Hi, we keep getting asked for a beginner's painting set that people can give as a present and use on a kitchen table. I'd like a tabletop box easel: one case that carries the paints and then holds the picture. It should look like traditional studio furniture. Plan on 20,000 a year, with a factory cost under €18 before art materials.

It has to carry 24 tubes of 12 ml paint (16 mm across, 82 mm long, crimped tail 21 mm wide), two canvas boards of 182 x 280 x 3 mm, and brushes and pencils up to 280 mm long. People need to get at all that while a picture is standing. Closed, I want it within 430 x 300 x 200 mm over everything that sticks out, and no more than 3 kg empty. It's carried in one hand, and packed it may weigh 4 kg, so whatever you hold it by should take 120 N. Nothing should slide out or come loose if it's carried on end or laid on its side.

Set up, it should hold work from 220 to 450 mm tall, from thin boards to 19 mm stretched canvases, at any lean between 30 and 75 degrees from the table. A firm brush push of 15 N in the middle of the picture mustn't make it slip or tip over. No tools for setting up, just fingers. It'll live in heated rooms, damp sheds and classrooms, so it mustn't warp or jam with the seasons.

The designer's answer:

**What the picture and the carrying hand ask for**

The hard cases are a 450 mm canvas pushed with 15 N at its middle, and a 4 kg case hanging from its handle with a threefold pull, 120 N. I allow 20 N for the lid and the work on it.

**Which way the lid leans**

1. The lid is the easel. It hinges on the painter's side and leans back over the case, with the picture on its outer face. The other way, hinged at the far edge, puts the push behind the rear feet. At 60 degrees, 15 N at the middle of a 450 mm canvas tips with 13 N x 0.34 m + 7.5 N x 0.13 m = 5.4 N m, while a case of about 19 N, on feet within its length, resists with 19 x 0.165 = 3.1 N m. The price is that the painter reaches round the lid for the paints.

2. Two beech props, 157 mm between centres, carry the lid. Each turns on a screw in the side wall, and its upper M4 bolt runs in a slot in the lid's side rail. A notched rack would be cheaper, but the bolt moves only about 45 to 53 mm per radian, so 5 mm notches would give steps of about 6 degrees. "Any lean" calls for a friction clamp.

3. The worst moment, at 30 degrees, is 15 N x 0.26 m + 20 N x 0.2 m x cos 30 = 7.4 N m. Over 45 mm that is 164 N, or 82 N a clamp. A wing nut at 0.5 N m gives 0.5 / (0.2 x 0.004) = 625 N, and two faces at friction 0.2 hold 250 N. The through slots stop the lid at 90 degrees.

**Holding 450 mm of canvas on a 340 mm lid**

4. A lid long enough for the tallest work would need 34 mm below the canvas plus 450 mm: 484 mm, over the 430 mm limit. So a 20 x 10 mm beech mast slides 207 mm behind the panel, and its head grips the work from above.

5. With the mast right in, the head meets a thin board 306 mm above the lowered ledge. Smaller work therefore needs the ledge to rise. It travels 110 mm on two bolts in panel slots, which brings the shortest work down to 196 mm.

6. The ledge has a 21 mm channel for a 19 mm canvas and a 3 mm lip. Its bolt heads are sunk 2.5 mm, so they don't touch the work.

7. The mast runs in a beech channel glued under the panel and through a closed mortise in the top rail. These take the brush's push; the thumb screw only stops sliding. Its head is just 3.5 mm high, because the lid shuts over the paints.

**Stacking paints, boards and brushes in 110 mm**

8. The tubes lie under the lid in a formed tray, their tops 105 mm above the case's underside. One board can lie on them, up to 108 mm, and the thumb screw comes down to 109.3 mm.

9. Below are two drawers, 216 x 320 mm inside and 25 mm deep. Dividers 18 mm high make three bays for brushes, and two 3 mm boards lie on the dividers, 1 mm below the rim. The drawers open at the handle end, behind the picture, so they pull right out and lie beside the painter. With both out, rear feet under the walls, at 332 mm from the hinge end, would let the push tip the empty case: 4.3 N m against about 4 N m. Drawers left hanging open would be worse. So two beech skids, 10 x 10 x 417 mm, lie under the side walls and put the rear feet at 410 mm. The lower drawer's front passes 2 mm above them. They reach 40 mm past the handle, well to either side of the hand, and their ends are rounded.

10. Each drawer has 0.7 mm of play a side and 1 mm above, so it runs freely but can't tip far. Two draw latches hold each one, and two more hold the lid. The pull passes 1.5 mm below the lever's pivot and keeps it shut.

**Taking the handle's pull**

11. The handle sits on a 10 mm rail whose ends are tongued into the side walls, so the pull bears on wood as well as glue. Each side takes 60 N, and the 4.9 x 32 mm of wall behind the tongue shears at 60 / 157 = 0.4 MPa, where beech takes about 8. The rail, less its notch and groove, bends at 60 x 55 / 433 = 7.6 MPa, against some 100. The inner two of the four handle screws take most of the pull, since the grip's legs lie inside them.

12. The case stands on its hinge end between trips. The 6 mm rubber feet there clear the hinges, which stand 4.9 mm out.

**Wood that stays flat in a shed**

13. Narrow pieces are beech, which suits the traditional look. Wide ones are 3 mm plywood: 240 mm of solid beech would move about 240 x 0.35% x 4 = 3.4 mm for a 4% change in moisture.

**Making it for the price**

- Walls, rails, runners, skids, drawer parts, props, mast and its guide: planed or moulded beech strip, crosscut, routed and jig-drilled. Rebates leave 4 mm lips; stopped cuts end in the cutter's radius.
- Ledge: one moulded section, crosscut, then routed for its bolts.
- Floors and lid panel: cut from stock plywood, with edges hidden in grooves and rebates; the lower drawer's front covers the bottom's open end.
- Paint tray: vacuum formed polystyrene. One cheap tool replaces routing 24 troughs in wood, which the €18 aim would not bear; the shape needs draft and no undercuts.
- Bought: hinges, latches, handle, feet, knobs, inserts, bolts, nuts and screws, all catalogue types. One size of screw, 2.2 x 6.5 mm, fixes every hinge, latch and foot.

**Order of assembly**

1. Glue the side walls, runners, end wall and handle rail round the bottom and upper floor, then the skids under the side walls. Lacquer the outside.
2. Drive the pivot inserts; fit the feet, the handle and the lid latches' levers.
3. Glue the drawers, lacquer them, fit the knobs, slide them in and screw on their latches.
4. Glue the lid frame, panel and mast guide; lacquer the outside.
5. Fix the head and insert to the mast, slide it in from the top and fit its thumb screw. Bolt on the ledge; add latch loops and feet.
6. Hinge the lid to the case. Wax the props' holes and fit the props.
7. Slide the tray in under the pivot screws, glue it down and press in the tubes.

**Check against the brief**

- Closed size, 430 x 300 x 200 mm: met, 423 x 266 x 184 mm over skids, feet, latches and the ledge's nails.
- Mass, 3 kg empty: estimated at 2.7 kg, to be weighed. Paints and two boards bring it to about 3.4 of the 4 kg packed.
- Paints, boards, brushes: met; 24 tubes with 21 mm tails lie 23.5 mm apart, and the drawers, 216 x 320 mm inside, take 182 x 280 mm boards and 280 mm brushes.
- Access while painting: the drawers pull out, and the tubes are reached round the lid. At 30 degrees the gap between case and lid is only about 29 mm beside the tubes nearest the hinge, so this is to be tested; if fingers can't lift them, the tray must draw out toward the handle. The drawers have no out-stop, so a hard pull brings one right out; they need one that fingers can release.
- Work height and thickness, 220 to 450 mm and up to 19 mm: met, 196 to 507 mm for both thin boards and 19 mm canvases, in a 21 mm channel.
- Lean, 30 to 75 degrees: met; the lid moves from 0 to 90.
- 15 N without slipping: the prop clamps hold by calculation, 250 N against 82 N; to be tested. Rubber feet need friction of about 0.5 on the table, and 0.6 with the drawers out. That isn't shown for these feet: measure it on a smooth kitchen table, and choose a softer rubber if they slide.
- 15 N without tipping: met by calculation with the drawers shut or taken away, to be tested; open with them hanging out. At 75 degrees with a 450 mm canvas the push tips with 14.5 N x 0.389 m - 3.9 N x 0.385 m = 4.1 N m. Without drawers or paints the case resists with 19.2 N x 0.29 m = 5.6 N m. The hardest case is both drawers left hanging 300 mm out, almost free, with the 0.8 kg that a 4 kg load leaves for boards and brushes: they add 15.3 N x 0.085 m = 1.3 N m, 5.4 N m in all, so the margin is thin there, and it rests on an estimated mass. The out-stop must catch them at about 200 mm, where their centre lies inside the rear feet. Twenty-four full tubes add 4.7 N x 0.23 m = 1.1 N m to the resistance. A push at the head of the fully raised mast tips the empty case at about 12.5 N.
- 120 N on the handle: the woodwork holds by calculation; the bought handle and its screws are to be tested.
- Fingers only: met for the wing nuts. The mast's round knob gets less torque, about 0.4 N m, and its broad head loses more of that to friction; it is estimated to clamp with some 300 N, to be tested.
- Nothing loose when carried: latches and tray teeth are there for it; to be tested. The latches give back only about 0.2 mm of stretch past centre, so their bases must be set with care.
- Seasons: plywood and running play serve this; to be tested in damp. The lid latches aren't covered: their screws span 44 mm across the grain, which moves 44 x 0.35% x 4 = 0.6 mm against 0.3 mm of draw. They need sprung or adjustable loops, or drying will slacken them.
- Cost, under €18: not costed, so not shown; parts and labour must be priced at 20,000 a year before release. Strip timber, stock plywood, the formed tray and catalogue fittings serve it.

A further trade-off: a 229 x 305 mm board stands on the ledge but is too wide for the drawers. Still to be mended: a prop bolt tightened to the full 0.5 N m presses on the side rail with about 15 MPa, which will dent it, so the slot needs a metal strip under the bolt's head.

design.py (build123d, millimetres) builds the pieces and their assembly, and ends with product, the parts list, where each made piece names the folder of its shop programs. Its other words: bodies: what moves as one, the first standing still; joins: how the copies of a body hold; joints: a tree, each at 0 in the pose drawn; after: joints that move first; holds_by: the pair that keeps a setting, or hand, or load; loose: taken away before the rest moves; flexible: thin and springy; stops: copies that meet at the end of a range; loops: pins that close a linkage; order: each copy with the way it comes from, and how far; show: about six seconds of the product at work; comes_out: pulls right out; along: threaded on before the wire is fixed; prop: only held or worked on; carries: the load of its use; yearly: how many are made in a year; spec: the ratings, loads, sizes and flows of such a product; turn: leaves its place by turning. Part 1 of 2:

FILE: design.py
"""Tabletop box easel: a beech chest with two drawers, whose lid props up to carry a canvas."""
from math import asin, atan2, cos, degrees, radians, sin, sqrt

from build123d import *


SIDES = (-1, 1)

# Case. x runs across it, y from the hinge end to the handle end; heights count from its underside.
WIDTH, LENGTH, HEIGHT = 250, 340, 110
WALL, LIP = 10, 4  # a rebate leaves a lip
PLY, GROOVE, FIT = 3, 3, 0.2  # plywood, depth and play of its grooves
BOTTOM_Z, FLOOR_Z = 4, 78  # undersides of the bottom and the upper floor
RUNNER_W, RUNNER_T = 10, 5
TONGUE = 5  # the handle rail's ends are housed in the side walls, against the handle's pull
THUMB_W, THUMB_D, THUMB_R = 25, 3, 2.5  # notch in the handle rail
SKID_L, SKID_T, SKID_R, SKID_FOOT = 417, 10, 4, 7  # skids under the side walls reach back, so open drawers don't tip the easel; a foot stands SKID_FOOT from each end
INSIDE, END_L, RAIL_H = WIDTH - 2 * WALL, WIDTH - 2 * LIP, HEIGHT - FLOOR_Z

# Drawers
FRONT_H, FRONT_T, DRAWER_PITCH = 37, 8, 38
DRAWER_L, DRAWER_H, DRAWER_T, DRAWER_PLAY = 328, 32, 6, 0.7
HOUSING, DIVIDER_T, DIVIDER_X = 4, 4, 37
DIVIDER_H = 18
KNOB_D, KNOB_H, KNOB_HOLE = 14, 13, 3.4
DRAWER_W = INSIDE - 2 * DRAWER_PLAY
DRAWER_ZS = [BOTTOM_Z + PLY + k * DRAWER_PITCH for k in (0, 1)]
FRONT_DROP = FRONT_H - DRAWER_H  # the front hangs below the drawer and hides its runner
RUNNER_Z = DRAWER_ZS[1] - RUNNER_T
DRAWER_SIDE_L = DRAWER_L - FRONT_T + 2 * HOUSING
DRAWER_MID = HOUSING - DRAWER_SIDE_L / 2  # from the front's inner face
FRONT_MID = FRONT_H / 2 - FRONT_DROP  # above the drawer's underside

# Lid, measured as if shut: y from the hinge end, z from the rim
LID_H, SIDE_R, END_R = 23, 4, 2
LID_ANGLE, LID_OPEN = 60, 90
SLOT_L, SLOT_W, SLOT_Z = 140, 4.5, 8.5
SLOT_SEAT, STOP_SLOT_L = 4, 80  # only this length goes right through, and its end stops the open lid
PANEL_Z = LID_H - PLY

# Ledge; a stretched canvas of 3/4 inch stands between its back and its lip
LEDGE_L, LEDGE_Y, LEDGE_OUT, SHELF_T = 226, 25, 31, 9
BACK_H, BACK_T, BACK_CHAMFER = 29, 7, 5
LEDGE_LIP_H, LEDGE_LIP_T, NAIL_X = 3, 3, 85  # two domed nails trim its front
LEDGE_RISE, LEDGE_BOLT_X, LEDGE_BOLT_Y = 110, 60, 20  # it rises in two slots of the panel, to bring small work under the mast's head
HEAD_SEAT_D, HEAD_SEAT, NECK_L, NECK_W = 12, 2.5, 8, 3.9  # for its bolts, whose square necks are pressed into short slots
SHELF_Y, NAIL_Y = LEDGE_Y + SHELF_T, (SHELF_T + LEDGE_LIP_H) / 2
LEDGE_SLOT_L = LEDGE_RISE + 4  # its ends meet the M4 bolt
LEDGE_SLOT_X = LEDGE_Y + LEDGE_BOLT_Y + (LEDGE_RISE - LENGTH) / 2  # from the panel's middle

# Props
PROP_L, PROP_W, PROP_T = 157, 13, 7  # length between centres
PIVOT_Y, PIVOT_Z, PROP_HOLE, PROP_END = 46, 97, 4.2, 12
SLEEVE_D, SLEEVE_L, SLEEVE_HOLE = 6, 7.5, 6.3  # the pivot screw tightens on a sleeve, so the prop stays free
INSERT_HOLE, FLANGE_T = (6.5, 7.3), 1.2  # diameter and depth for a flanged M4 x 8 insert in hardwood, and its flange

# Mast: it lies behind the panel, shut in by its guide and by the top rail's mortise
MAST_W, MAST_T, MAST_EDGE, MAST_TOP = 20, 10, 1.5, 420
HEAD_H, HEAD_ROOT, HEAD_OUT = 20, 11, 26  # its sloping underside draws the canvas in
MAST_L, MAST_IN, MAST_OUT, MAST_PLAY = 340, 67, 140, 0.5
MAST_SCREW_Y = 102
KNURL_D, KNURL_H, KNURLS = 16, 3.5, 46  # the screw's head is low, so the lid shuts over the board that lies on the paints
FLANGE_SEAT_D, FLANGE_SEAT = 10.5, 1.5  # for the mast's insert
GUIDE_L, GUIDE_W, GUIDE_T, MORTISE_R = 320, 36, 16, 2
HEAD_SECTION = [(0, 0), (0, HEAD_OUT), (-HEAD_H, HEAD_OUT), (-HEAD_ROOT, 0)]
TRACK_W, TRACK_D = MAST_W + 2 * MAST_PLAY, MAST_T + MAST_PLAY
MAST_FRONT, GUIDE_TOP, MORTISE_H = PANEL_Z - MAST_PLAY, LENGTH - WALL + GROOVE, TRACK_D + FIT
MAST_INSERT_X = MAST_TOP - MAST_SCREW_Y  # from the mast's top
GUIDE_SLOT_L = MAST_IN + MAST_OUT + 4  # its ends meet the M4 screw
GUIDE_SLOT_X = GUIDE_TOP - MAST_SCREW_Y - (MAST_OUT - MAST_IN) / 2  # from the guide's top

# Paint tray and what the easel holds
TRAY_W, TRAY_L, TRAY_H, TRAY_EDGE_R = 206, 314, 15, 1.8
TRAY_T, TRAY_DRAFT, TRAY_R, TRAY_FLANGE = 0.8, 5, 8, 2
TROUGH_R, TROUGH_L, TROUGH_D, TROUGH_X = 10, 84, 7, 56.5
WELL_W, WELL_L = 52, 294  # a well under the caps, whose bottom lies on the floor
GRIP_W, TOOTH_DRAFT = 14.7, 1  # teeth between the troughs pinch each tube behind its shoulder
TOOTH_L, TOOTH_H, TOOTH_R, TOOTH_X = 26, 12, 3, 42
TUBES, TUBE_PITCH, TUBE_X, TUBE_Y = 12, 23.5, 58.5, 137
TUBE_D, TUBE_L, TUBE_TAIL, CAP_D, CAP_L = 16, 82, 21, 10, 12
TUBE_PLACES = [(s, TUBE_Y - k * TUBE_PITCH) for s in SIDES for k in range(TUBES)]
BOARD_W, BOARD_H, BOARD_T, BOARD_X = 182, 280, 3, 6

# Bought fittings of brass-plated sheet
SHEET, FITTING_HOLE, EYE_Z = 0.8, 2.4, 3
LOOP_W, LOOP_STRIP, LOOP_BAR = 22, 3.5, 2.4
HINGE_X, HINGE_W, KNUCKLE_R, LEAF_L, LID_LEAF_L = 87, 19.5, 1.6, 31, 17
STRUT_Y, STRUT_L, STRUT_Z, BRIDGE_Y, BRIDGE_H = 13, 24, 2.2, 8, 4.4
HINGE_STOP = 95  # the props stop the lid sooner, and spare the hinges
HINGE_SCREWS = [(-5, -5), (5, -5), (0, -27.5)]
LID_LEAF_SCREWS = [(-5, 6.5), (5, 6.5)]
LATCH_X, LATCH_W, LATCH_L, LID_PLATE_Z = 97, 17, 24, 8
LEVER_L, LEVER_Z, LEVER_R, LEVER_OPEN = 17.5, 4.5, 3.4, 130
LOOP_L, LOOP_REACH, PLATE_L = 22, 8, 12  # the loop's bar lies LOOP_REACH behind the lever's pivot
LOOP_BACK, LOOP_PAST = 185, 8  # a lid loop swings back onto the rail's outer edge, and past shut onto its inner edge
LATCH_DRAW = 0.3  # a shut loop is stretched by so much
CORNER_L, CORNER_EYE, CORNER_SWING = 6, 2, 207  # the leg of a drawer's plate that turns the corner, its eye, and its loop's swing
LATCH_SCREWS = [(-5, -20.5), (5, -20.5)]
PLATE_SCREWS = [(-5.5, 9), (5.5, 9)]
CORNER_SCREWS = [(-5.5, 7), (5.5, 7)]
LATCH_SPAN = LOOP_L - LOOP_REACH + LATCH_DRAW  # from the loop's eye to the lever's pivot
LATCH_DROP, DRAWER_LATCH_Y = LATCH_SPAN - LID_PLATE_Z, LENGTH + FRONT_T - CORNER_EYE - LATCH_SPAN
FOOT_D, FOOT_H, FOOT_SEAT, FOOT_X = 11, 6, 1.5, 114.5
END_FOOT_Z, LID_FOOT_Z = 9.5, 13
HANDLE_SPAN, HANDLE_OUT, HANDLE_W, HANDLE_T = 110, 37, 18, 5
HANDLE_SCREW_XS, HANDLE_CAP_L, HANDLE_CAP_T = (63, 76), 21, 1
WASHER_D, WASHER_T = 16, 1.2

# Pilot holes, 0.7 of the screw or nail: diameter, depth
PILOT, HANDLE_PILOT, HEAD_PILOT, NAIL_PILOT = (1.6, 6.2), (2.1, 7.5), (2.1, 16), (1, 10)
SCREW_HOLE, SCREW_SINK = 3.2, 6  # for the mast head's screw

ON_FACE = (Align.CENTER, Align.MIN, Align.MIN)  # boards lie flat: grain along x, outer face on z = 0
UP = (Align.CENTER, Align.CENTER, Align.MIN)
DOWN = (Align.CENTER, Align.CENTER, Align.MAX)


def groove(y, width, face, depth):
    """A cut along the grain in a board's inner face."""
    with Locations((0, y, face - depth)):
        Box(2 * LENGTH, width, depth, align=ON_FACE, mode=Mode.SUBTRACT)


def housings(xs, width, face, depth):
    """Cuts across the grain in a board's inner face."""
    with Locations(*[(x, 0, face - depth) for x in xs]):
        Box(width, 2 * HEIGHT, depth, align=UP, mode=Mode.SUBTRACT)


def slots(points, length, width, depth):
    """Slots along the grain, from the face on z = 0."""
    with BuildPart(mode=Mode.PRIVATE) as cut:
        with BuildSketch():
            with Locations(*points):
                SlotOverall(length, width)
        extrude(amount=depth)
    add(cut.part, mode=Mode.SUBTRACT)


def pilots(points, size=PILOT, into=(0, 0, 1)):
    """Blind holes for wood screws and inserts."""
    with Locations(*[Plane(point, z_dir=into).location for point in points]):
        Cylinder(size[0] / 2, size[1], align=UP, mode=Mode.SUBTRACT)


# ---- Case


def make_side_wall(hand):
    """hand is 1 for the left wall and -1 for the right; the handle end lies toward hand * x."""
    with BuildPart() as wall:
        Box(LENGTH, HEIGHT, WALL, align=ON_FACE)
        for z, thick in ((BOTTOM_Z, PLY), (RUNNER_Z, RUNNER_T), (FLOOR_Z, PLY)):
            groove(z, thick + FIT, WALL, GROOVE)
        housings([-hand * (LENGTH - WALL) / 2], WALL, WALL, WALL - LIP)
        with BuildSketch(Plane.XY.offset(LIP)):  # housing for the handle rail's tongue
            with Locations((hand * (LENGTH / 2 - WALL + TONGUE / 2), HEIGHT)):
                SlotCenterToCenter(2 * RAIL_H, TONGUE + FIT, rotation=90)
        extrude(amount=WALL, mode=Mode.SUBTRACT)
        pilots([(hand * (DRAWER_LATCH_Y + y - LENGTH / 2), z + FRONT_MID + x, 0) for z in DRAWER_ZS for x, y in LATCH_SCREWS])
        pilots([(hand * (PIVOT_Y - LENGTH / 2), PIVOT_Z, WALL)], INSERT_HOLE, (0, 0, -1))
    return wall.part


def make_left_wall():
    return make_side_wall(1)


def make_right_wall():
    return make_side_wall(-1)


def make_end_wall():
    with BuildPart() as wall:
        Box(END_L, HEIGHT, WALL, align=ON_FACE)
        for z in (BOTTOM_Z, FLOOR_Z):
            groove(z, PLY + FIT, WALL, GROOVE)
        pilots([(s * HINGE_X + x, HEIGHT + y, 0) for s in SIDES for x, y in HINGE_SCREWS])
        pilots([(s * FOOT_X, END_FOOT_Z, 0) for s in SIDES])
    return wall.part


def make_handle_rail():
    with BuildPart() as rail:
        Box(END_L, RAIL_H, WALL, align=ON_FACE)
        groove(0, PLY, WALL, GROOVE)
        housings([s * (INSIDE + WALL) / 2 for s in SIDES], WALL, WALL - TONGUE, WALL - TONGUE)
        with BuildSketch():
            with Locations((0, RAIL_H)):
                RectangleRounded(THUMB_W, 2 * THUMB_D, THUMB_R)
        extrude(amount=WALL, mode=Mode.SUBTRACT)
        pilots([(s * LATCH_X + x, RAIL_H - LATCH_DROP + y, 0) for s in SIDES for x, y in LATCH_SCREWS])
        pilots([(s * x, RAIL_H / 2, 0) for s in SIDES for x in HANDLE_SCREW_XS], HANDLE_PILOT)
    return rail.part


def plywood(length, width):
    with BuildPart() as panel:
        Box(length, width, PLY, align=UP)
    return panel.part


def make_bottom():
    return plywood(LENGTH - WALL + GROOVE - FIT, INSIDE + 2 * (GROOVE - FIT))


def make_upper_floor():
    return plywood(LENGTH - 2 * WALL + 2 * (GROOVE - FIT), INSIDE + 2 * (GROOVE - FIT))


def make_runner():
    with BuildPart() as runner:
        Box(LENGTH - WALL, RUNNER_T, RUNNER_W, align=ON_FACE)
    return runner.part


def make_skid():
    """Its underside lies on z = 0, and its rounded end looks toward x."""
    with BuildPart() as skid:
        Box(SKID_L, WALL, SKID_T, align=UP)
        fillet(skid.edges().filter_by(Axis.Z).group_by(Axis.X)[-1], SKID_R)
        pilots([(s * (SKID_L / 2 - SKID_FOOT), 0, 0) for s in SIDES])
    return skid.part


def make_prop():
    with BuildPart() as prop:
        with BuildSketch():
            SlotOverall(PROP_L + 2 * PROP_END, PROP_W)
        extrude(amount=PROP_T)
        with Locations((-PROP_L / 2, 0, PROP_T)):
            Hole(SLEEVE_HOLE / 2)
        with Locations((PROP_L / 2, 0, PROP_T)):
            Hole(PROP_HOLE / 2)
    return prop.part


def tray_form(wall):
    """The tray's solid shape, less a skin of this thickness."""
    with BuildPart() as trough:
        with BuildSketch():
            SlotOverall(TROUGH_L + 2 * wall, 2 * (TROUGH_R + wall))
            split(bisect_by=Plane.XZ)
        revolve(axis=Axis.X)
    with BuildPart() as tooth:
        with BuildSketch(Plane.XY.offset(TRAY_H - TROUGH_D - wall)):
            RectangleRounded(TOOTH_L - 2 * wall, TUBE_PITCH - GRIP_W - 2 * wall, TOOTH_R - wall)
        extrude(amount=TOOTH_H, taper=TOOTH_DRAFT)
        fillet(tooth.edges().group_by(Axis.Z)[-1], TRAY_EDGE_R - wall)
    with BuildPart() as form:
        with BuildSketch():
            RectangleRounded(TRAY_W - 2 * wall, TRAY_L - 2 * wall, TRAY_R - wall)
        extrude(amount=TRAY_H - wall, taper=TRAY_DRAFT)
        with BuildSketch():
            RectangleRounded(WELL_W + 2 * wall, WELL_L + 2 * wall, TOOTH_R + wall)
        extrude(amount=TRAY_H, taper=-TRAY_DRAFT, mode=Mode.SUBTRACT)
        with Locations(*[(s * TROUGH_X, y, TRAY_H - TROUGH_D + TROUGH_R) for s, y in TUBE_PLACES]):
            add(trough.part, rotation=(90, 0, 0), mode=Mode.SUBTRACT)
        fillet(form.edges().group_by(Axis.Z)[-1], TRAY_EDGE_R - wall)
        with Locations(*[(s * TOOTH_X, TUBE_Y - (k - 0.5) * TUBE_PITCH) for s in SIDES for k in range(TUBES + 1)]):
            add(tooth.part)
    return form.part


def make_paint_tray():
    outside, inside = tray_form(0), tray_form(TRAY_T)
    with BuildPart() as tray:
        with BuildSketch():
            Rectangle(TRAY_W + 2 * TRAY_FLANGE, TRAY_L + 2 * TRAY_FLANGE)
        extrude(amount=TRAY_T)
        add(outside)
        add(inside, mode=Mode.SUBTRACT)
    return tray.part




def make_drawer_front():
    with BuildPart() as front:
        Box(WIDTH, FRONT_H, FRONT_T, align=ON_FACE)
        housings([s * (DRAWER_W - DRAWER_T) / 2 for s in SIDES], DRAWER_T + FIT, FRONT_T, HOUSING)
        housings([s * DIVIDER_X for s in SIDES], DIVIDER_T + FIT, FRONT_T, HOUSING)
        with Locations((0, FRONT_DROP + LIP, FRONT_T - GROOVE)):  # the floor's groove stops at the sides
            Box(DRAWER_W - DRAWER_T, PLY + FIT, GROOVE, align=ON_FACE, mode=Mode.SUBTRACT)
        pilots([(s * (WIDTH / 2 - y), FRONT_H / 2 + x, 0) for s in SIDES for x, y in CORNER_SCREWS])
        with Locations((0, FRONT_H / 2, FRONT_T)):
            Hole(KNOB_HOLE / 2)
    return front.part


def make_drawer_back():
    with BuildPart() as back:
        Box(DRAWER_W, DRAWER_H, FRONT_T, align=ON_FACE)
        housings([s * (DRAWER_W - DRAWER_T) / 2 for s in SIDES], DRAWER_T, FRONT_T, HOUSING)
        housings([s * DIVIDER_X for s in SIDES], DIVIDER_T + FIT, FRONT_T, HOUSING)
        groove(LIP, PLY + FIT, FRONT_T, GROOVE)
    return back.part


def make_drawer_side():
    with BuildPart() as side:
        Box(DRAWER_SIDE_L, DRAWER_H, DRAWER_T, align=ON_FACE)
        groove(LIP, PLY + FIT, DRAWER_T, GROOVE)
    return side.part


def make_drawer_divider():
    with BuildPart() as divider:
        Box(DRAWER_SIDE_L, DIVIDER_H, DIVIDER_T, align=ON_FACE)
    return divider.part


def make_drawer_floor():
    return plywood(DRAWER_L - FRONT_T + 2 * (GROOVE - FIT), DRAWER_W - 2 * DRAWER_T + 2 * (GROOVE - FIT))


# ---- Lid


def lid_strip(length, radius):
    """The moulding of the lid's frame: rounded outside, rebated for the panel."""
    with BuildPart() as strip:
        Box(length, LID_H, WALL, align=ON_FACE)
        fillet(strip.edges().filter_by(Axis.X).group_by(Axis.Y)[-1].sort_by(Axis.Z)[0], radius)
        groove(PANEL_Z, PLY, WALL, WALL - LIP)
    return strip.part


def make_lid_side_rail():
    with BuildPart() as rail:
        add(lid_strip(LENGTH, SIDE_R))
        housings([s * (LENGTH - WALL) / 2 for s in SIDES], WALL, WALL, WALL - LIP)
        slots([(0, SLOT_Z)], SLOT_L, SLOT_W, SLOT_SEAT)
        slots([(0, SLOT_Z)], STOP_SLOT_L, SLOT_W, WALL)
    return rail.part


def make_lid_hinge_rail():
    with BuildPart() as rail:
        add(lid_strip(END_L, END_R))
        pilots([(s * HINGE_X + x, y, 0) for s in SIDES for x, y in LID_LEAF_SCREWS])
        pilots([(s * FOOT_X, LID_FOOT_Z, 0) for s in SIDES])
    return rail.part


def make_lid_top_rail():
    with BuildPart() as rail:
        add(lid_strip(END_L, END_R))
        housings([0], GUIDE_W + FIT, WALL, GROOVE)  # sets the guide in line with the mortise
        with BuildSketch():
            with Locations((0, PANEL_Z - MORTISE_H / 2)):
                RectangleRounded(TRACK_W, MORTISE_H, MORTISE_R)
        extrude(amount=WALL, mode=Mode.SUBTRACT)
        pilots([(s * LATCH_X + x, LID_PLATE_Z + y, 0) for s in SIDES for x, y in PLATE_SCREWS])
    return rail.part


def make_lid_panel():
    with BuildPart() as panel:
        add(plywood(LENGTH - 2 * (LIP + FIT), END_L - 2 * FIT))
        slots([(LEDGE_SLOT_X, s * LEDGE_BOLT_X) for s in SIDES], LEDGE_SLOT_L, SLOT_W, PLY)
    return panel.part


def make_ledge():
    with BuildPart() as ledge:
        Box(LEDGE_L, BACK_H, BACK_T, align=ON_FACE)
        chamfer(ledge.edges().filter_by(Axis.Z).group_by(Axis.Y)[-1], BACK_CHAMFER)
        Box(LEDGE_L, SHELF_T, LEDGE_OUT, align=ON_FACE)
        with Locations((0, SHELF_T, LEDGE_OUT - LEDGE_LIP_T)):
            Box(LEDGE_L, LEDGE_LIP_H, LEDGE_LIP_T, align=ON_FACE)
        slots([(s * LEDGE_BOLT_X, LEDGE_BOLT_Y) for s in SIDES], NECK_L, NECK_W, BACK_T)
        pilots([(s * LEDGE_BOLT_X, LEDGE_BOLT_Y, BACK_T) for s in SIDES], (HEAD_SEAT_D, HEAD_SEAT), (0, 0, -1))
        pilots([(s * NAIL_X, NAIL_Y, LEDGE_OUT) for s in SIDES], NAIL_PILOT, (0, 0, -1))
    return ledge.part


def make_mast_guide():
    """A channel whose edges are glued to the panel. Its back lies on z = 0 and its top end at x = 0."""
    with BuildPart() as guide:
        Box(GUIDE_L, GUIDE_W, GUIDE_T, align=(Align.MIN, Align.CENTER, Align.MIN))
        groove(-TRACK_W / 2, TRACK_W, GUIDE_T, TRACK_D)
        slots([(GUIDE_SLOT_X, 0)], GUIDE_SLOT_L, SLOT_W, GUIDE_T)
    return guide.part


def make_mast():
    """Its front lies on z = 0 and its top end at x = 0."""
    with BuildPart() as mast:
        Box(MAST_L, MAST_W, MAST_T, align=(Align.MIN, Align.CENTER, Align.MIN))
        chamfer(mast.edges().filter_by(Axis.X), MAST_EDGE)
        with Locations(Pos(MAST_INSERT_X, 0, 0) * FLIP):
            CounterBoreHole(INSERT_HOLE[0] / 2, FLANGE_SEAT_D / 2, FLANGE_SEAT)
        with Locations((HEAD_ROOT / 2, 0, MAST_T)):
            CounterSinkHole(SCREW_HOLE / 2, SCREW_SINK / 2, counter_sink_angle=90)
    return mast.part


def make_mast_head():
    with BuildPart() as head:
        with BuildSketch(Plane.YZ):
            Polygon(*HEAD_SECTION, align=None)
        extrude(amount=MAST_W / 2, both=True)
        pilots([(0, -HEAD_ROOT / 2, 0)], HEAD_PILOT)
    return head.part


# ---- Bought fittings: the back lies on z = 0 and the pivots run along x


def pin(y, z, radius, length, mode=Mode.ADD):
    with Locations((0, y, z)):
        Cylinder(radius, length, rotation=(0, 90, 0), mode=mode)


def fitting_plate(width, start, end, screws):
    with BuildPart() as plate:
        with BuildSketch():
            with Locations((0, (start + end) / 2)):
                RectangleRounded(width, end - start, 1.5)
            with Locations(*screws):
                Circle(FITTING_HOLE / 2, mode=Mode.SUBTRACT)
        extrude(amount=SHEET)
    return plate.part


def wire_loop(length):
    """A bar on two flat legs, which swing on a pin at the origin."""
    with BuildPart() as loop:
        with BuildSketch(Plane.YZ.offset(LOOP_W / 2 - 1), Plane.YZ.offset(-LOOP_W / 2)):
            with Locations((-length / 2, 0)):
                SlotCenterToCenter(length, LOOP_STRIP)
        extrude(amount=1)
        pin(0, 0, 1, LOOP_W)
        pin(-length, 0, LOOP_BAR / 2, LOOP_W)
    return loop.part

def loop_eye(y, width):
    """The rolled eye that carries a loop's pin."""
    with Locations((0, y, 0)):
        Box(width, 2, EYE_Z, align=UP)
    pin(y, EYE_Z, 1.9, width)
    pin(y, EYE_Z, 1.05, width, Mode.SUBTRACT)


def strut_bar(angle):
    """Where the strut's pin and bar lie in the hinge, at this angle of the lid: y and z of the pin, y of the bar."""
    a, up = radians(angle), EYE_Z - KNUCKLE_R
    y, z = STRUT_Y * cos(a) - up * sin(a), KNUCKLE_R + STRUT_Y * sin(a) + up * cos(a)
    return y, z, y - sqrt(STRUT_L**2 - (z - STRUT_Z) ** 2)

def make_hinge_case_leaf():
    bridge = -strut_bar(HINGE_STOP)[2] + LOOP_BAR / 2 + SHEET - BRIDGE_Y  # its lower end stops the strut
    with BuildPart() as leaf:
        add(fitting_plate(HINGE_W, -LEAF_L, -KNUCKLE_R - 0.2, HINGE_SCREWS))
        with BuildSketch(Plane.YZ):
            with Locations((-BRIDGE_Y - bridge / 2, 0)):
                RectangleRounded(bridge, 2 * BRIDGE_H, 2)
                RectangleRounded(bridge - 2 * SHEET, 2 * (BRIDGE_H - SHEET), 2 - SHEET, mode=Mode.SUBTRACT)
            split(bisect_by=Plane.ZX)
        extrude(amount=HINGE_W / 2, both=True)
        with Locations(*[(s * HINGE_W / 3, 0) for s in SIDES]):
            Box(HINGE_W / 3, 2 * KNUCKLE_R, SHEET, align=(Align.CENTER, Align.MAX, Align.MIN))
            pin(0, KNUCKLE_R, KNUCKLE_R, HINGE_W / 3)
        pin(0, KNUCKLE_R, KNUCKLE_R / 2, HINGE_W)
    return leaf.part


def make_hinge_lid_leaf():
    with BuildPart() as leaf:
        add(fitting_plate(HINGE_W, KNUCKLE_R + 0.2, LID_LEAF_L, LID_LEAF_SCREWS))
        Box(HINGE_W / 3 - FIT, 2 * KNUCKLE_R, SHEET, align=ON_FACE)
        pin(0, KNUCKLE_R, KNUCKLE_R, HINGE_W / 3 - FIT)
        pin(0, KNUCKLE_R, KNUCKLE_R / 2 + 0.05, HINGE_W, Mode.SUBTRACT)
        loop_eye(STRUT_Y, LOOP_W - 2 - FIT)
    return leaf.part


def make_hinge_strut():
    return wire_loop(STRUT_L)


def make_latch_base():
    ears = LATCH_W - 2 * SHEET - FIT
    with BuildPart() as base:
        add(fitting_plate(ears, -LATCH_L, 2.5, LATCH_SCREWS))
        Box(ears, 4, LEVER_Z, align=UP)
        pin(0, LEVER_Z, 2, ears)
        with Locations((0, 0, SHEET)):
            Box(ears - 2 * SHEET, 4, 2 * LEVER_Z, align=UP, mode=Mode.SUBTRACT)
        pin(0, LEVER_Z, 1, LATCH_W + 1)
    return base.part


def make_latch_lever():
    """A channel astride its base. A ramp on each flange draws the loop's bar over a nose; the pull then passes below the pivot and keeps it shut."""
    flank, top = LOOP_BAR / 2 - LOOP_REACH, LEVER_Z + LEVER_R
    ramp, nose = (flank + 1.3, 0.3), (flank, 1.8)
    with BuildPart() as lever:
        with BuildSketch(Plane.YZ):
            with BuildLine():
                Polyline((0, LEVER_Z - LEVER_R), ramp, nose, (flank, LEVER_Z), (1 - LEVER_L, LEVER_Z))
                Polyline((1 - LEVER_L, LEVER_Z), (1 - LEVER_L, SHEET), (-LEVER_L, SHEET), (-LEVER_L, LEVER_Z))
                RadiusArc((-LEVER_L, LEVER_Z), (LEVER_R - LEVER_L, top), LEVER_R)
                Line((LEVER_R - LEVER_L, top), (0, top))
                ThreePointArc((0, top), (LEVER_R, LEVER_Z), (0, LEVER_Z - LEVER_R))
            make_face()
        extrude(amount=LATCH_W / 2, both=True)
        with BuildSketch(Plane.YZ):
            with Locations((SHEET, top - SHEET - LEVER_L)):
                RectangleRounded(2 * LEVER_L, 2 * LEVER_L, LEVER_R - SHEET)
            with Locations((LEVER_R - 2, LEVER_Z)):
                Rectangle(2 * LEVER_R, 4 * LEVER_R)
        extrude(amount=LATCH_W / 2 - SHEET, both=True, mode=Mode.SUBTRACT)
        pin(0, LEVER_Z, 1.05, LATCH_W, Mode.SUBTRACT)
    return lever.part


def make_loop_plate():
    with BuildPart() as plate:
        add(fitting_plate(LOOP_W - 2 - FIT, -1, PLATE_L, PLATE_SCREWS))
        loop_eye(0, LOOP_W - 2 - FIT)
    return plate.part


def make_corner_plate():
    """Screwed to a drawer's face, it carries its eye round the corner, in line with the pull."""
    width = LOOP_W - 2 - FIT
    with BuildPart() as plate:
        add(fitting_plate(width, -SHEET, PLATE_L, CORNER_SCREWS))
        with Locations((0, 0, SHEET)):
            Box(width, SHEET, CORNER_L + SHEET, align=(Align.CENTER, Align.MAX, Align.MAX))
        with Locations(ROUND_CORNER):
            loop_eye(0, width)
    return plate.part


def make_latch_loop():
    return wire_loop(LOOP_L)


def make_handle():
    half, end = (HANDLE_SPAN - HANDLE_T) / 2, sum(HANDLE_SCREW_XS) / 2 + HANDLE_CAP_L / 2
    low, high = HANDLE_T / 2, HANDLE_OUT - HANDLE_T / 2
    with BuildPart() as handle:
        with BuildLine(Plane.XZ):
            FilletPolyline((-end, low), (-half, low), (-half, high), (half, high), (half, low), (end, low), radius=4)
        with BuildSketch(Plane.YZ.offset(-end)):
            with Locations((0, low)):
                RectangleRounded(HANDLE_W, HANDLE_T, 1.5)
        sweep()
        with Locations(*[(s * x, 0, HANDLE_T) for s in SIDES for x in HANDLE_SCREW_XS]):
            Hole(3.1 / 2)
    return handle.part


def make_handle_cap():
    with BuildPart() as cap:
        with BuildSketch():
            RectangleRounded(HANDLE_CAP_L, HANDLE_W, 3)
            with GridLocations(HANDLE_SCREW_XS[1] - HANDLE_SCREW_XS[0], 0, 2, 1):
                Circle(3.1 / 2, mode=Mode.SUBTRACT)
        extrude(amount=HANDLE_CAP_T)
    return cap.part


def make_knob():
    with BuildPart() as knob:
        Cone(0.35 * KNOB_D, 0.25 * KNOB_D, KNOB_H / 2, align=UP)
        with Locations((0, 0, KNOB_H)):
            Cylinder(KNOB_D / 2, KNOB_H / 2, align=DOWN)
        fillet(knob.edges().sort_by(SortBy.LENGTH)[-2:], 2.5)
        Cylinder(3 / 2, 9, align=UP, mode=Mode.SUBTRACT)  # M3
    return knob.part


def make_foot():
    with BuildPart() as foot:
        Cone(FOOT_D / 2, FOOT_D / 2 - 0.5, FOOT_H, align=UP)
        fillet(foot.edges().sort_by(Axis.Z)[-1], 2.5)
        with Locations((0, 0, FOOT_H)):
            CounterBoreHole(FITTING_HOLE / 2, 2.3, FOOT_H - FOOT_SEAT)
    return foot.part


# ---- Bought fasteners


def cross_recess(top, d):
    with Locations((0, 0, top)), PolarLocations(0, 2, angular_range=180):
        Box(d, d / 4, d / 3, align=DOWN, mode=Mode.SUBTRACT)


def make_pan_screw(d, length):
    with BuildPart() as screw:
        Cylinder(0.95 * d, 0.83 * d, align=UP)
        fillet(screw.edges().sort_by(Axis.Z)[-1], 0.35 * d)
        with BuildSketch(Plane.XZ):
            Polygon((0, 0), (0, -length), (0.1 * d, -length), (d / 2, 0.8 * d - length), (d / 2, 0), align=None)
        revolve()
        cross_recess(0.83 * d, d)
    return screw.part


def make_machine_screw(d, length):  # ISO 7045
    with BuildPart() as screw:
        Cylinder(0.93 * d, 0.8 * d, align=UP)
        fillet(screw.edges().sort_by(Axis.Z)[-1], 0.35 * d)
        Cylinder(d / 2, length, align=DOWN)
        cross_recess(0.8 * d, d)
    return screw.part


def make_pivot_screw():  # ISO 7380 M4 x 16
    with BuildPart() as screw:
        with BuildSketch(Plane.XZ):
            with BuildLine():
                Polyline((1.55, 2.2), (0, 2.2), (0, -16), (2, -16), (2, 0), (3.8, 0), (3.8, 0.3))
                RadiusArc((3.8, 0.3), (1.55, 2.2), -4.4)
            make_face()
        revolve()
        with BuildSketch(Plane.XY.offset(2.2)):
            RegularPolygon(2.5 / 2, 6, major_radius=False)
        extrude(amount=-1.3, mode=Mode.SUBTRACT)
    return screw.part


def make_insert():  # M4 x 8, flanged, with a wood thread outside and a hexagon socket
    with BuildPart() as insert:
        Cylinder(4, 8 - FLANGE_T, align=DOWN)
        Cylinder(5, FLANGE_T, align=UP)
        Hole(2)
        with BuildSketch(Plane.XY.offset(FLANGE_T)):
            RegularPolygon(2.1, 6, major_radius=False)
        extrude(amount=-3, mode=Mode.SUBTRACT)
    return insert.part


def make_wood_screw(d, length):
    with BuildPart() as screw:
        with BuildSketch(Plane.XZ):
            Polygon((0, 0), (0, -length), (0.04 * d, -length), (d / 2, 1.2 * d - length), (d / 2, -d / 2), (d, 0), align=None)
        revolve()
        cross_recess(0, d)
    return screw.part


def dome(d, height):
    radius = (d**2 / 4 + height**2) / (2 * height)
    with BuildPart() as head:
        with Locations((0, 0, height - radius)):
            Sphere(radius)
        split(bisect_by=Plane.XY)
    return head.part


def make_carriage_bolt(length):  # M4
    with BuildPart() as bolt:
        add(dome(10.5, 2.2))
        Box(4, 4, 2.4, align=DOWN)
        Cylinder(2, length, align=DOWN)
    return bolt.part


def make_dome_nail():  # 11 x 15, with a hollow head
    with BuildPart() as nail:
        add(dome(11, 3.5))
        add(dome(10.1, 3.1), mode=Mode.SUBTRACT)
        with BuildSketch(Plane.XZ):
            Polygon((0, 3.3), (0, -15), (0.1, -15), (0.7, -12), (0.7, 3.3), align=None)
        revolve()
    return nail.part


def make_washer(bore, outside, thick):
    with BuildPart() as washer:
        Cylinder(outside / 2, thick, align=UP)
        Hole(bore / 2)
    return washer.part


def make_wing_nut():  # M4, American form, span 19
    with BuildPart() as nut:
        Cone(3.75, 3.25, 3.2, align=UP)
        with BuildSketch(Plane.XZ) as wings:
            Polygon((2.2, 0.5), (5.7, 0.8), (9.5, 5.7), (9.5, 9.5), (6.5, 9.5), (3.2, 3), (2.2, 3), align=None)
            fillet(wings.vertices().sort_by(Axis.Y)[-3:], 1.1)
            mirror(about=Plane.YZ)
        extrude(amount=0.9, both=True)
        Hole(2)
    return nut.part


def make_thumb_screw():  # DIN 653 M4 x 16
    with BuildPart() as screw:
        Cylinder(KNURL_D / 2, KNURL_H, align=UP)
        chamfer(screw.edges().filter_by(GeomType.CIRCLE), 0.4)
        with PolarLocations(KNURL_D / 2, KNURLS):
            Box(0.6, 0.6, KNURL_H, rotation=(0, 0, 45), align=UP, mode=Mode.SUBTRACT)
        Cylinder(2, 16, align=DOWN)
    return screw.part


# ---- Art materials


def make_paint_tube():
    """Along z, from the crimped tail to the cap."""
    shoulder = TUBE_L - CAP_L - 3
    with BuildPart() as tube:
        with BuildSketch():
            Ellipse(TUBE_TAIL / 2, 0.6)
        with BuildSketch(Plane.XY.offset(0.7 * shoulder)):
            Circle(TUBE_D / 2)
        loft()
        with BuildSketch(Plane.XZ):
            Polygon((0, 0.7 * shoulder), (TUBE_D / 2, 0.7 * shoulder), (TUBE_D / 2, shoulder), (CAP_D / 3, TUBE_L - CAP_L),
                    (CAP_D / 2, TUBE_L - CAP_L), (CAP_D / 2 - 0.5, TUBE_L), (0, TUBE_L), align=None)
        revolve()
    return tube.part


def make_canvas_board():
    with BuildPart() as board:
        Box(BOARD_W, BOARD_H, BOARD_T, align=ON_FACE)
    return board.part


# ---- Places


def upright(x, y, z, heading):
    """Stands a flat piece on its edge; its z looks toward -y at heading 0, +x at 90, +y at 180."""
    return Pos(x, y, z) * Rot(0, 0, heading) * Rot(90, 0, 0)


CASE = Pos(0, 0, FOOT_H + SKID_T)
LID_AXIS = CASE * Pos(0, -KNUCKLE_R, HEIGHT)
DRAWERS = [CASE * Pos(0, LENGTH, z) for z in DRAWER_ZS]
LENGTHWISE, FLIP = Rot(0, 0, 90), Rot(180, 0, 0)
ROUND_CORNER = Pos(0, 0, -CORNER_EYE) * Rot(90, 0, 0)  # from a corner plate's face to its leg


def lid_at(angle):
    return LID_AXIS * Rot(angle, 0, 0) * Pos(0, KNUCKLE_R, 0)


def bolt_y(angle):
    """Where the prop's bolt stands along the lid, at this angle."""
    a, y, z = radians(angle), PIVOT_Y + KNUCKLE_R, PIVOT_Z - HEIGHT
    return y * cos(a) + z * sin(a) + sqrt(PROP_L**2 - (SLOT_Z + y * sin(a) - z * cos(a)) ** 2) - KNUCKLE_R


def prop_slope(angle):
    """The prop's angle to the table, at this angle of the lid."""
    reach = (lid_at(angle) * Pos(0, bolt_y(angle), SLOT_Z)).position - (CASE * Pos(0, PIVOT_Y, PIVOT_Z)).position
    return degrees(atan2(reach.Z, reach.Y))


def strut_slope(angle):
    """The strut's angle to the end wall, at this angle of the lid."""
    return degrees(asin((strut_bar(angle)[1] - STRUT_Z) / STRUT_L))


LID = lid_at(LID_ANGLE)
BOLTS = [LID * upright(s * WIDTH / 2, bolt_y(LID_ANGLE), SLOT_Z, s * 90) for s in SIDES]
CLAMPS = [bolt * FLIP * Pos(0, 0, WALL) for bolt in BOLTS]  # on the rail's inner face
PIVOTS = [CASE * upright(s * INSIDE / 2, PIVOT_Y, PIVOT_Z, -s * 90) for s in SIDES]
PROPS = [p * Rot(0, 0, 90 + s * (90 - prop_slope(LID_ANGLE))) * Pos(PROP_L / 2, 0, FLANGE_T) for s, p in zip(SIDES, PIVOTS)]
PROP_NUTS = [clamp * Pos(0, 0, PROP_T + 2 * WASHER_T) for clamp in CLAMPS]
SLEEVE_ENDS = [pivot * Pos(0, 0, FLANGE_T + SLEEVE_L) for pivot in PIVOTS]

DOWNWARD = Rot(0, 0, -90)  # x runs down the lid
MAST = LID * Pos(0, MAST_TOP, MAST_FRONT) * DOWNWARD * FLIP
MAST_CLAMP = LID * Pos(0, MAST_SCREW_Y, PANEL_Z - GUIDE_T) * FLIP
LEDGE = LID * Pos(0, LEDGE_Y, LID_H)
LEDGE_CLAMPS = [LEDGE * Pos(s * LEDGE_BOLT_X, LEDGE_BOLT_Y, -PLY) * FLIP for s in SIDES]
BOARD_LEAN = degrees(asin(BACK_T / (BOARD_H - BACK_H + SHELF_T)))
BOARD = LID * Pos(BOARD_X, SHELF_Y, LID_H + BOARD_H * sin(radians(BOARD_LEAN))) * Rot(-BOARD_LEAN, 0, 0)
TRAY = CASE * Pos(0, LENGTH / 2, FLOOR_Z + PLY)

CASE_LEAVES = [CASE * upright(s * HINGE_X, 0, HEIGHT, 0) for s in SIDES]
LID_LEAVES = [LID * upright(s * HINGE_X, 0, 0, 0) for s in SIDES]
STRUTS = [leaf * Pos(0, *strut_bar(LID_ANGLE)[:2]) * Rot(strut_slope(LID_ANGLE), 0, 0) for leaf in CASE_LEAVES]

# Latches 1 and 2 are the lid's, with their loops thrown back; 3 to 6 hold the drawers, round the corner.
LATCHES = [CASE * upright(s * LATCH_X, LENGTH, HEIGHT - LATCH_DROP, 180) for s in SIDES]
LATCHES += [d * upright(s * WIDTH / 2, DRAWER_LATCH_Y - LENGTH, FRONT_MID, s * 90) * Rot(0, 0, -s * 90) for d in DRAWERS for s in SIDES]
PLATES = [LID * upright(s * LATCH_X, LENGTH, LID_PLATE_Z, 180) for s in SIDES]
CORNERS = [d * upright(s * WIDTH / 2, FRONT_T, FRONT_MID, 180) * Rot(0, 0, -s * 90) for d in DRAWERS for s in SIDES]
LOOPS = [plate * Pos(0, 0, EYE_Z) * Rot(-LOOP_BACK, 0, 0) for plate in PLATES] + [plate * ROUND_CORNER * Pos(0, 0, EYE_Z) for plate in CORNERS]

HANDLE = CASE * upright(0, LENGTH, FLOOR_Z + RAIL_H / 2, 180)
FEET = [CASE * Pos(s * (WIDTH - WALL) / 2, y, -SKID_T) * FLIP for y in (SKID_FOOT, SKID_L - SKID_FOOT) for s in SIDES]
FEET += [on * upright(s * FOOT_X, 0, z, 0) for on, z in ((CASE, END_FOOT_Z), (LID, LID_FOOT_Z)) for s in SIDES]

# Each small screw: the copy that it fastens, and its place
SCREWS = [(f"{name}-{k}", place * Pos(x, y, seat))
          for name, places, holes, seat in (("Hinge case leaf", CASE_LEAVES, HINGE_SCREWS, SHEET), ("Hinge lid leaf", LID_LEAVES, LID_LEAF_SCREWS, SHEET),
                                            ("Latch base", LATCHES, LATCH_SCREWS, SHEET), ("Loop plate", PLATES, PLATE_SCREWS, SHEET),
                                            ("Corner plate", CORNERS, CORNER_SCREWS, SHEET), ("Foot", FEET, [(0, 0)], FOOT_SEAT))
          for k, place in enumerate(places, 1) for x, y in holes]

if __name__ == "__main__":
    runner, skid, prop, side_rail = make_runner(), make_skid(), make_prop(), make_lid_side_rail()
    front, back, side, divider, floor = make_drawer_front(), make_drawer_back(), make_drawer_side(), make_drawer_divider(), make_drawer_floor()
    case_leaf, lid_leaf, strut = make_hinge_case_leaf(), make_hinge_lid_leaf(), make_hinge_strut()
    base, lever, plate, corner, loop = make_latch_base(), make_latch_lever(), make_loop_plate(), make_corner_plate(), make_latch_loop()
    cap, foot, tube, knob, knob_screw = make_handle_cap(), make_foot(), make_paint_tube(), make_knob(), make_machine_screw(3, 14)
    screw, handle_screw = make_pan_screw(2.2, 6.5), make_pan_screw(2.9, 13)
    insert, sleeve, pivot_screw = make_insert(), make_washer(4.2, SLEEVE_D, SLEEVE_L), make_pivot_screw()
    prop_bolt, ledge_bolt, nail = make_carriage_bolt(25), make_carriage_bolt(16), make_dome_nail()
    washer, wing_nut = make_washer(4.3, WASHER_D, WASHER_T), make_wing_nut()
    assembly = Compound(children=[
        CASE * upright(-WIDTH / 2, LENGTH / 2, 0, 90) * make_left_wall(),  # Left wall-1
        CASE * upright(WIDTH / 2, LENGTH / 2, 0, -90) * make_right_wall(),  # Right wall-1
        CASE * upright(0, 0, 0, 180) * make_end_wall(),  # End wall-1
        CASE * upright(0, LENGTH, FLOOR_Z, 0) * make_handle_rail(),  # Handle rail-1
        CASE * Pos(0, (LENGTH + WALL - GROOVE + FIT) / 2, BOTTOM_Z) * LENGTHWISE * make_bottom(),  # Bottom-1
        CASE * Pos(0, LENGTH / 2, FLOOR_Z) * LENGTHWISE * make_upper_floor(),  # Upper floor-1
        *[CASE * upright(s * (INSIDE / 2 + GROOVE), (LENGTH + WALL) / 2, RUNNER_Z, -s * 90) * runner for s in SIDES],  # Runner
        *[CASE * Pos(s * (WIDTH - WALL) / 2, SKID_L / 2, -SKID_T) * LENGTHWISE * skid for s in SIDES],  # Skid
        *[d * upright(0, FRONT_T, -FRONT_DROP, 0) * front for d in DRAWERS],  # Drawer front
        *[d * upright(0, -DRAWER_L, 0, 180) * back for d in DRAWERS],  # Drawer back
        *[d * upright(s * DRAWER_W / 2, DRAWER_MID, 0, -s * 90) * side for d in DRAWERS for s in SIDES],  # Drawer side
        *[d * upright(s * DIVIDER_X - DIVIDER_T / 2, DRAWER_MID, LIP + PLY, 90) * divider for d in DRAWERS for s in SIDES],  # Drawer divider
        *[d * Pos(0, DRAWER_MID, LIP) * LENGTHWISE * floor for d in DRAWERS],  # Drawer floor
        *[d * upright(0, FRONT_T, FRONT_MID, 180) * knob for d in DRAWERS],  # Knob
        *[d * upright(0, 0, FRONT_MID, 0) * knob_screw for d in DRAWERS],  # Knob screw
        *[LID * upright(s * WIDTH / 2, LENGTH / 2, 0, -s * 90) * side_rail for s in SIDES],  # Lid side rail
        LID * upright(0, 0, 0, 180) * make_lid_hinge_rail(),  # Lid hinge rail-1
        LID * upright(0, LENGTH, 0, 0) * make_lid_top_rail(),  # Lid top rail-1
        LID * Pos(0, LENGTH / 2, PANEL_Z) * LENGTHWISE * make_lid_panel(),  # Lid panel-1
        LEDGE * make_ledge(),  # Ledge-1
        *[c * FLIP * Pos(0, 0, PLY + BACK_T - HEAD_SEAT) * ledge_bolt for c in LEDGE_CLAMPS],  # Ledge bolt
        *[LEDGE * Pos(s * NAIL_X, NAIL_Y, LEDGE_OUT) * nail for s in SIDES],  # Dome nail
        LID * Pos(0, GUIDE_TOP, PANEL_Z - GUIDE_T) * DOWNWARD * make_mast_guide(),  # Mast guide-1
        MAST * make_mast(),  # Mast-1
        LID * Pos(0, MAST_TOP, MAST_FRONT) * make_mast_head(),  # Mast head-1
        MAST * Pos(HEAD_ROOT / 2, 0, MAST_T) * make_wood_screw(3, 25),  # Head screw-1
        MAST_CLAMP * Pos(0, 0, WASHER_T) * make_thumb_screw(),  # Mast screw-1
        *[p * prop for p in PROPS],  # Prop
        *[p * insert for p in [*PIVOTS, MAST * Pos(MAST_INSERT_X, 0, FLANGE_SEAT) * FLIP]],  # Threaded insert
        *[p * Pos(0, 0, FLANGE_T) * sleeve for p in PIVOTS],  # Pivot sleeve
        *[p * Pos(0, 0, WASHER_T) * pivot_screw for p in SLEEVE_ENDS],  # Pivot screw, thread lock
        *[b * prop_bolt for b in BOLTS],  # Prop bolt
        *[p * washer for p in [*CLAMPS, *[n * Pos(0, 0, -WASHER_T) for n in PROP_NUTS], MAST_CLAMP, *SLEEVE_ENDS, *LEDGE_CLAMPS]],  # Washer

        *[n * wing_nut for n in [*PROP_NUTS, *[c * Pos(0, 0, WASHER_T) for c in LEDGE_CLAMPS]]],  # Wing nut
        *[p * case_leaf for p in CASE_LEAVES],  # Hinge case leaf
        *[p * lid_leaf for p in LID_LEAVES],  # Hinge lid leaf
        *[p * strut for p in STRUTS],  # Hinge strut
        *[p * base for p in LATCHES],  # Latch base
        *[p * lever for p in LATCHES],  # Latch lever
        *[p * plate for p in PLATES],  # Loop plate
        *[p * corner for p in CORNERS],  # Corner plate
        *[p * loop for p in LOOPS],  # Latch loop
        HANDLE * make_handle(),  # Handle-1
        *[HANDLE * Pos(s * sum(HANDLE_SCREW_XS) / 2, 0, HANDLE_T) * cap for s in SIDES],  # Handle cap

        *[HANDLE * Pos(s * x, 0, HANDLE_T + HANDLE_CAP_T) * handle_screw for s in SIDES for x in HANDLE_SCREW_XS],  # Handle screw
        *[p * foot for p in FEET],  # Foot
        *[p * screw for _, p in SCREWS],  # Fitting screw
        TRAY * make_paint_tray(),  # Paint tray-1
        *[TRAY * upright(s * (TUBE_X + TUBE_L / 2), y, TRAY_H - TROUGH_D + TUBE_D / 2, -s * 90) * tube for s, y in TUBE_PLACES],  # Paint tube
        BOARD * make_canvas_board(),  # Canvas board-1
    ])


# ---- The product


def point(place, x=0, y=0, z=0):
    return [round(v, 4) for v in (place * Pos(x, y, z)).position]


def way(place, x=0, y=0, z=1):
    return [round(v, 6) for v in (place * Pos(x, y, z)).position - place.position]


def copies(name, *numbers):
    return [f"{name}-{n}" for n in numbers]


def screws_of(*names):
    return [f"Fitting screw-{n}" for n, (name, _) in enumerate(SCREWS, 1) if name in names]


def put(names, direction, travel=30):
    return {"put": [names] if isinstance(names, str) else names, "from": direction, "travel": travel}


def put_by(names, *moves):
    return {"put": [names] if isinstance(names, str) else names, "path": list(moves)}


def screw_on(name):
    """The step that drives the small screws of one fitting."""
    return put(screws_of(name), way(dict(SCREWS)[name]), 10)


def wood(name, material="beech"):
    return {"folder": name.lower().replace(" ", "_"), "material": material, "finish": "beech"}


def brassed(name, **more):
    return {"bought": name, "material": "mild steel", "finish": "brass", **more}


def m4(male, start, end):
    return {"male": male, "d": 4, "pitch": 0.7, "from": [0, 0, start], "to": [0, 0, end]}


def carriage_bolt(length, thread):
    return brassed(f"carriage bolt M4 x {length}, brass plated", threads=[m4(True, -length, thread - length)])


HINGE, LATCH, GRIP = f"case hinge 48 x 19 with stop strut, {HINGE_STOP} degrees", "box draw latch 17 mm with hinged loop", "leather case handle 160 with end caps"
X, Y, Z, LID_UP, LID_OUT = [1, 0, 0], [0, 1, 0], [0, 0, 1], way(LID, 0, 1, 0), way(LID)
LID_IN, HANDS, LEVELS = way(LID, z=-1), ("left", "right"), ("lower", "upper")
LATCH_NAMES = [f"{level} {hand}" for level in ("lid", *LEVELS) for hand in HANDS]
LOOSE, OFF = 360, 13 * 360  # a wing nut slackened, and off its bolt
LEDGE_UP, TRAY_TILT = 40, 6  # the ledge as set for the board; the tray as it is slid under the pivot screws
MAST_DOWN = SHELF_Y + LEDGE_UP + BOARD_H + HEAD_ROOT + (HEAD_H - HEAD_ROOT) * (LID_H + BOARD_T - MAST_FRONT) / HEAD_OUT - MAST_TOP  # its head on that board
PAINTS = copies("Paint tube", *range(1, 2 * TUBES + 1))
LID_FITTINGS = [*copies("Hinge lid leaf", 1, 2), *copies("Loop plate", 1, 2), *copies("Foot", 7, 8)]


def drawer_wood(k):
    return [f"Drawer front-{k}", f"Drawer back-{k}", f"Drawer floor-{k}", *copies("Drawer divider", 2 * k - 1, 2 * k), *copies("Drawer side", 2 * k - 1, 2 * k)]


def drawer_body(k):
    plates = copies("Corner plate", 2 * k - 1, 2 * k)
    return [*drawer_wood(k), f"Knob-{k}", f"Knob screw-{k}", *plates, *screws_of(*plates)]


def drawer_glue(k):
    front, back, floor, *lengthwise = drawer_wood(k)
    return [[end, piece, "glue"] for end in (front, back) for piece in (floor, *lengthwise)] + [[floor, piece, "glue"] for piece in lengthwise]


def drawer_steps(k):
    front, back, floor, *dividers, left, right = drawer_wood(k)
    steps = [{"put": [back]}, put(floor, Y), put(left, [-1, 0, 0]), put(right, X), put(dividers, Z), put(front, Y),  # then it is sanded and lacquered outside
             put_by(f"Knob screw-{k}", [0, -20, 0], [0, 0, 30]), put(f"Knob-{k}", Y)]
    return [{"group": f"drawer {k}", "steps": steps}, put(f"@drawer {k}", Y, LENGTH)]


def drawer_latch_steps(k):
    unit = [f"Latch base-{k}", f"Latch lever-{k}", f"Corner plate-{k - 2}", f"Latch loop-{k}"]
    return [put(unit, [-1 if k % 2 else 1, 1, 0]), screw_on(unit[0]), screw_on(unit[2])]


def prop_steps(k):
    """The prop's holes are waxed."""
    inside = [f"Washer-{k}", f"Prop-{k}", f"Pivot sleeve-{k}", f"Washer-{k + 5}", f"Pivot screw, thread lock-{k}", f"Washer-{k + 2}", f"Wing nut-{k}"]
    return [put(f"Prop bolt-{k}", way(BOLTS[k - 1])), *[put_by(names, way(CLAMPS[k - 1], z=30), [0, 300, 200]) for names in inside]]


def both(part, value, levels=("",)):
    """The left and the right joint of this kind, set alike."""
    return {f"{level} {hand} {part}".strip(): value for level in levels for hand in HANDS}


product = {
    "name": "Tabletop box easel",
    "yearly": 20000,
    "pieces": {
        **{name: wood(name) for name in ("Left wall", "Right wall", "End wall", "Handle rail", "Runner", "Skid", "Drawer front", "Drawer back", "Drawer side", "Drawer divider",
                                         "Lid side rail", "Lid hinge rail", "Lid top rail", "Ledge", "Mast guide", "Mast", "Mast head", "Prop")},
        **{name: wood(name, "plywood") for name in ("Bottom", "Upper floor", "Drawer floor", "Lid panel")},
        "Paint tray": {"folder": "paint_tray", "material": "HIPS", "finish": "#26282a plastic", "flexible": True},
        **{name: brassed(HINGE) for name in ("Hinge case leaf", "Hinge lid leaf", "Hinge strut")},
        **{name: brassed(LATCH) for name in ("Latch base", "Latch lever", "Loop plate", "Corner plate", "Latch loop")},
        "Handle": {"bought": GRIP, "material": "leather", "finish": "#3a2420 paint"},
        "Handle cap": brassed(GRIP),
        "Foot": {"bought": "screw-on rubber foot 11 x 6", "material": "rubber", "finish": "#d2691e plastic"},
        "Knob": brassed("drawer knob 14 x 13, M3", threads=[{"male": False, "d": 3, "pitch": 0.5, "from": [0, 0, 0], "to": [0, 0, 9]}]),
        "Knob screw": {"bought": "ISO7045 M3x14"},
        "Fitting screw": brassed("TAPPING 2.2x6.5"),
        "Handle screw": brassed("TAPPING 2.9x13"),
        "Pivot screw, thread lock": {"bought": "ISO7380 M4x16"},
        "Pivot sleeve": {"bought": "steel spacer sleeve 6 x 4.2 x 7.5", "material": "mild steel", "finish": "zinc steel"},
        "Threaded insert": {"bought": "screw-in insert for wood with flange, M4 inside, 8 x 8", "material": "zinc alloy", "finish": "zinc", "grams": 0.8,
                            "threads": [m4(False, -6.8, -1.8), {"male": True, "d": 8, "pitch": -2.5, "from": [0, 0, 0], "to": [0, 0, -6.8]}]},
        "Head screw": brassed("WOOD 3x25"),
        "Prop bolt": carriage_bolt(25, 14),
        "Ledge bolt": carriage_bolt(16, 13),
        "Mast screw": brassed("knurled thumb screw M4 x 16, low, head 16 x 3.5, DIN 653, brass plated", threads=[m4(True, -16, 0)]),
        "Wing nut": brassed("wing nut, American form, M4, span 19, brass plated", threads=[m4(False, 0, 3.2)]),
        "Washer": brassed("large or penny washer M4, 16 x 1.2"),
        "Dome nail": brassed("upholstery nail 11 x 15, domed, brass plated", grams=0.6),
        "Paint tube": {"bought": "artist's paint, 12 ml tube", "material": "aluminium", "finish": "#dcdce4 paint", "grams": 20, "prop": True},
        "Canvas board": {"bought": "canvas board 182 x 280 x 3", "material": "card", "finish": "#e6e7e9 paint", "grams": 110, "prop": True},
    },
    "bodies": {
        "case": [],
        "lid": ["Lid hinge rail-1", "Lid top rail-1", *copies("Lid side rail", 1, 2), "Lid panel-1", "Mast guide-1", *LID_FITTINGS, *screws_of(*LID_FITTINGS)],
        "mast": ["Mast-1", "Mast head-1", "Head screw-1", "Threaded insert-3", "Washer-5"],
        "mast screw": ["Mast screw-1"],
        "ledge": ["Ledge-1", *copies("Ledge bolt", 1, 2), *copies("Washer", 8, 9), *copies("Dome nail", 1, 2)],
        "board": ["Canvas board-1"],
        **{f"ledge {hand} nut": [f"Wing nut-{k}"] for k, hand in enumerate(HANDS, 3)},
        **{f"{hand} prop": [f"Prop-{k}"] for k, hand in enumerate(HANDS, 1)},
        **{f"{hand} bolt": [f"Prop bolt-{k}", *copies("Washer", k, k + 2)] for k, hand in enumerate(HANDS, 1)},
        **{f"{hand} nut": [f"Wing nut-{k}"] for k, hand in enumerate(HANDS, 1)},
        **{f"{hand} strut": [f"Hinge strut-{k}"] for k, hand in enumerate(HANDS, 1)},
        **{f"{level} drawer": drawer_body(k) for k, level in enumerate(LEVELS, 1)},
        **{f"{name} {part}": [f"Latch {part}-{k}"] for k, name in enumerate(LATCH_NAMES, 1) for part in ("lever", "loop")},
    },
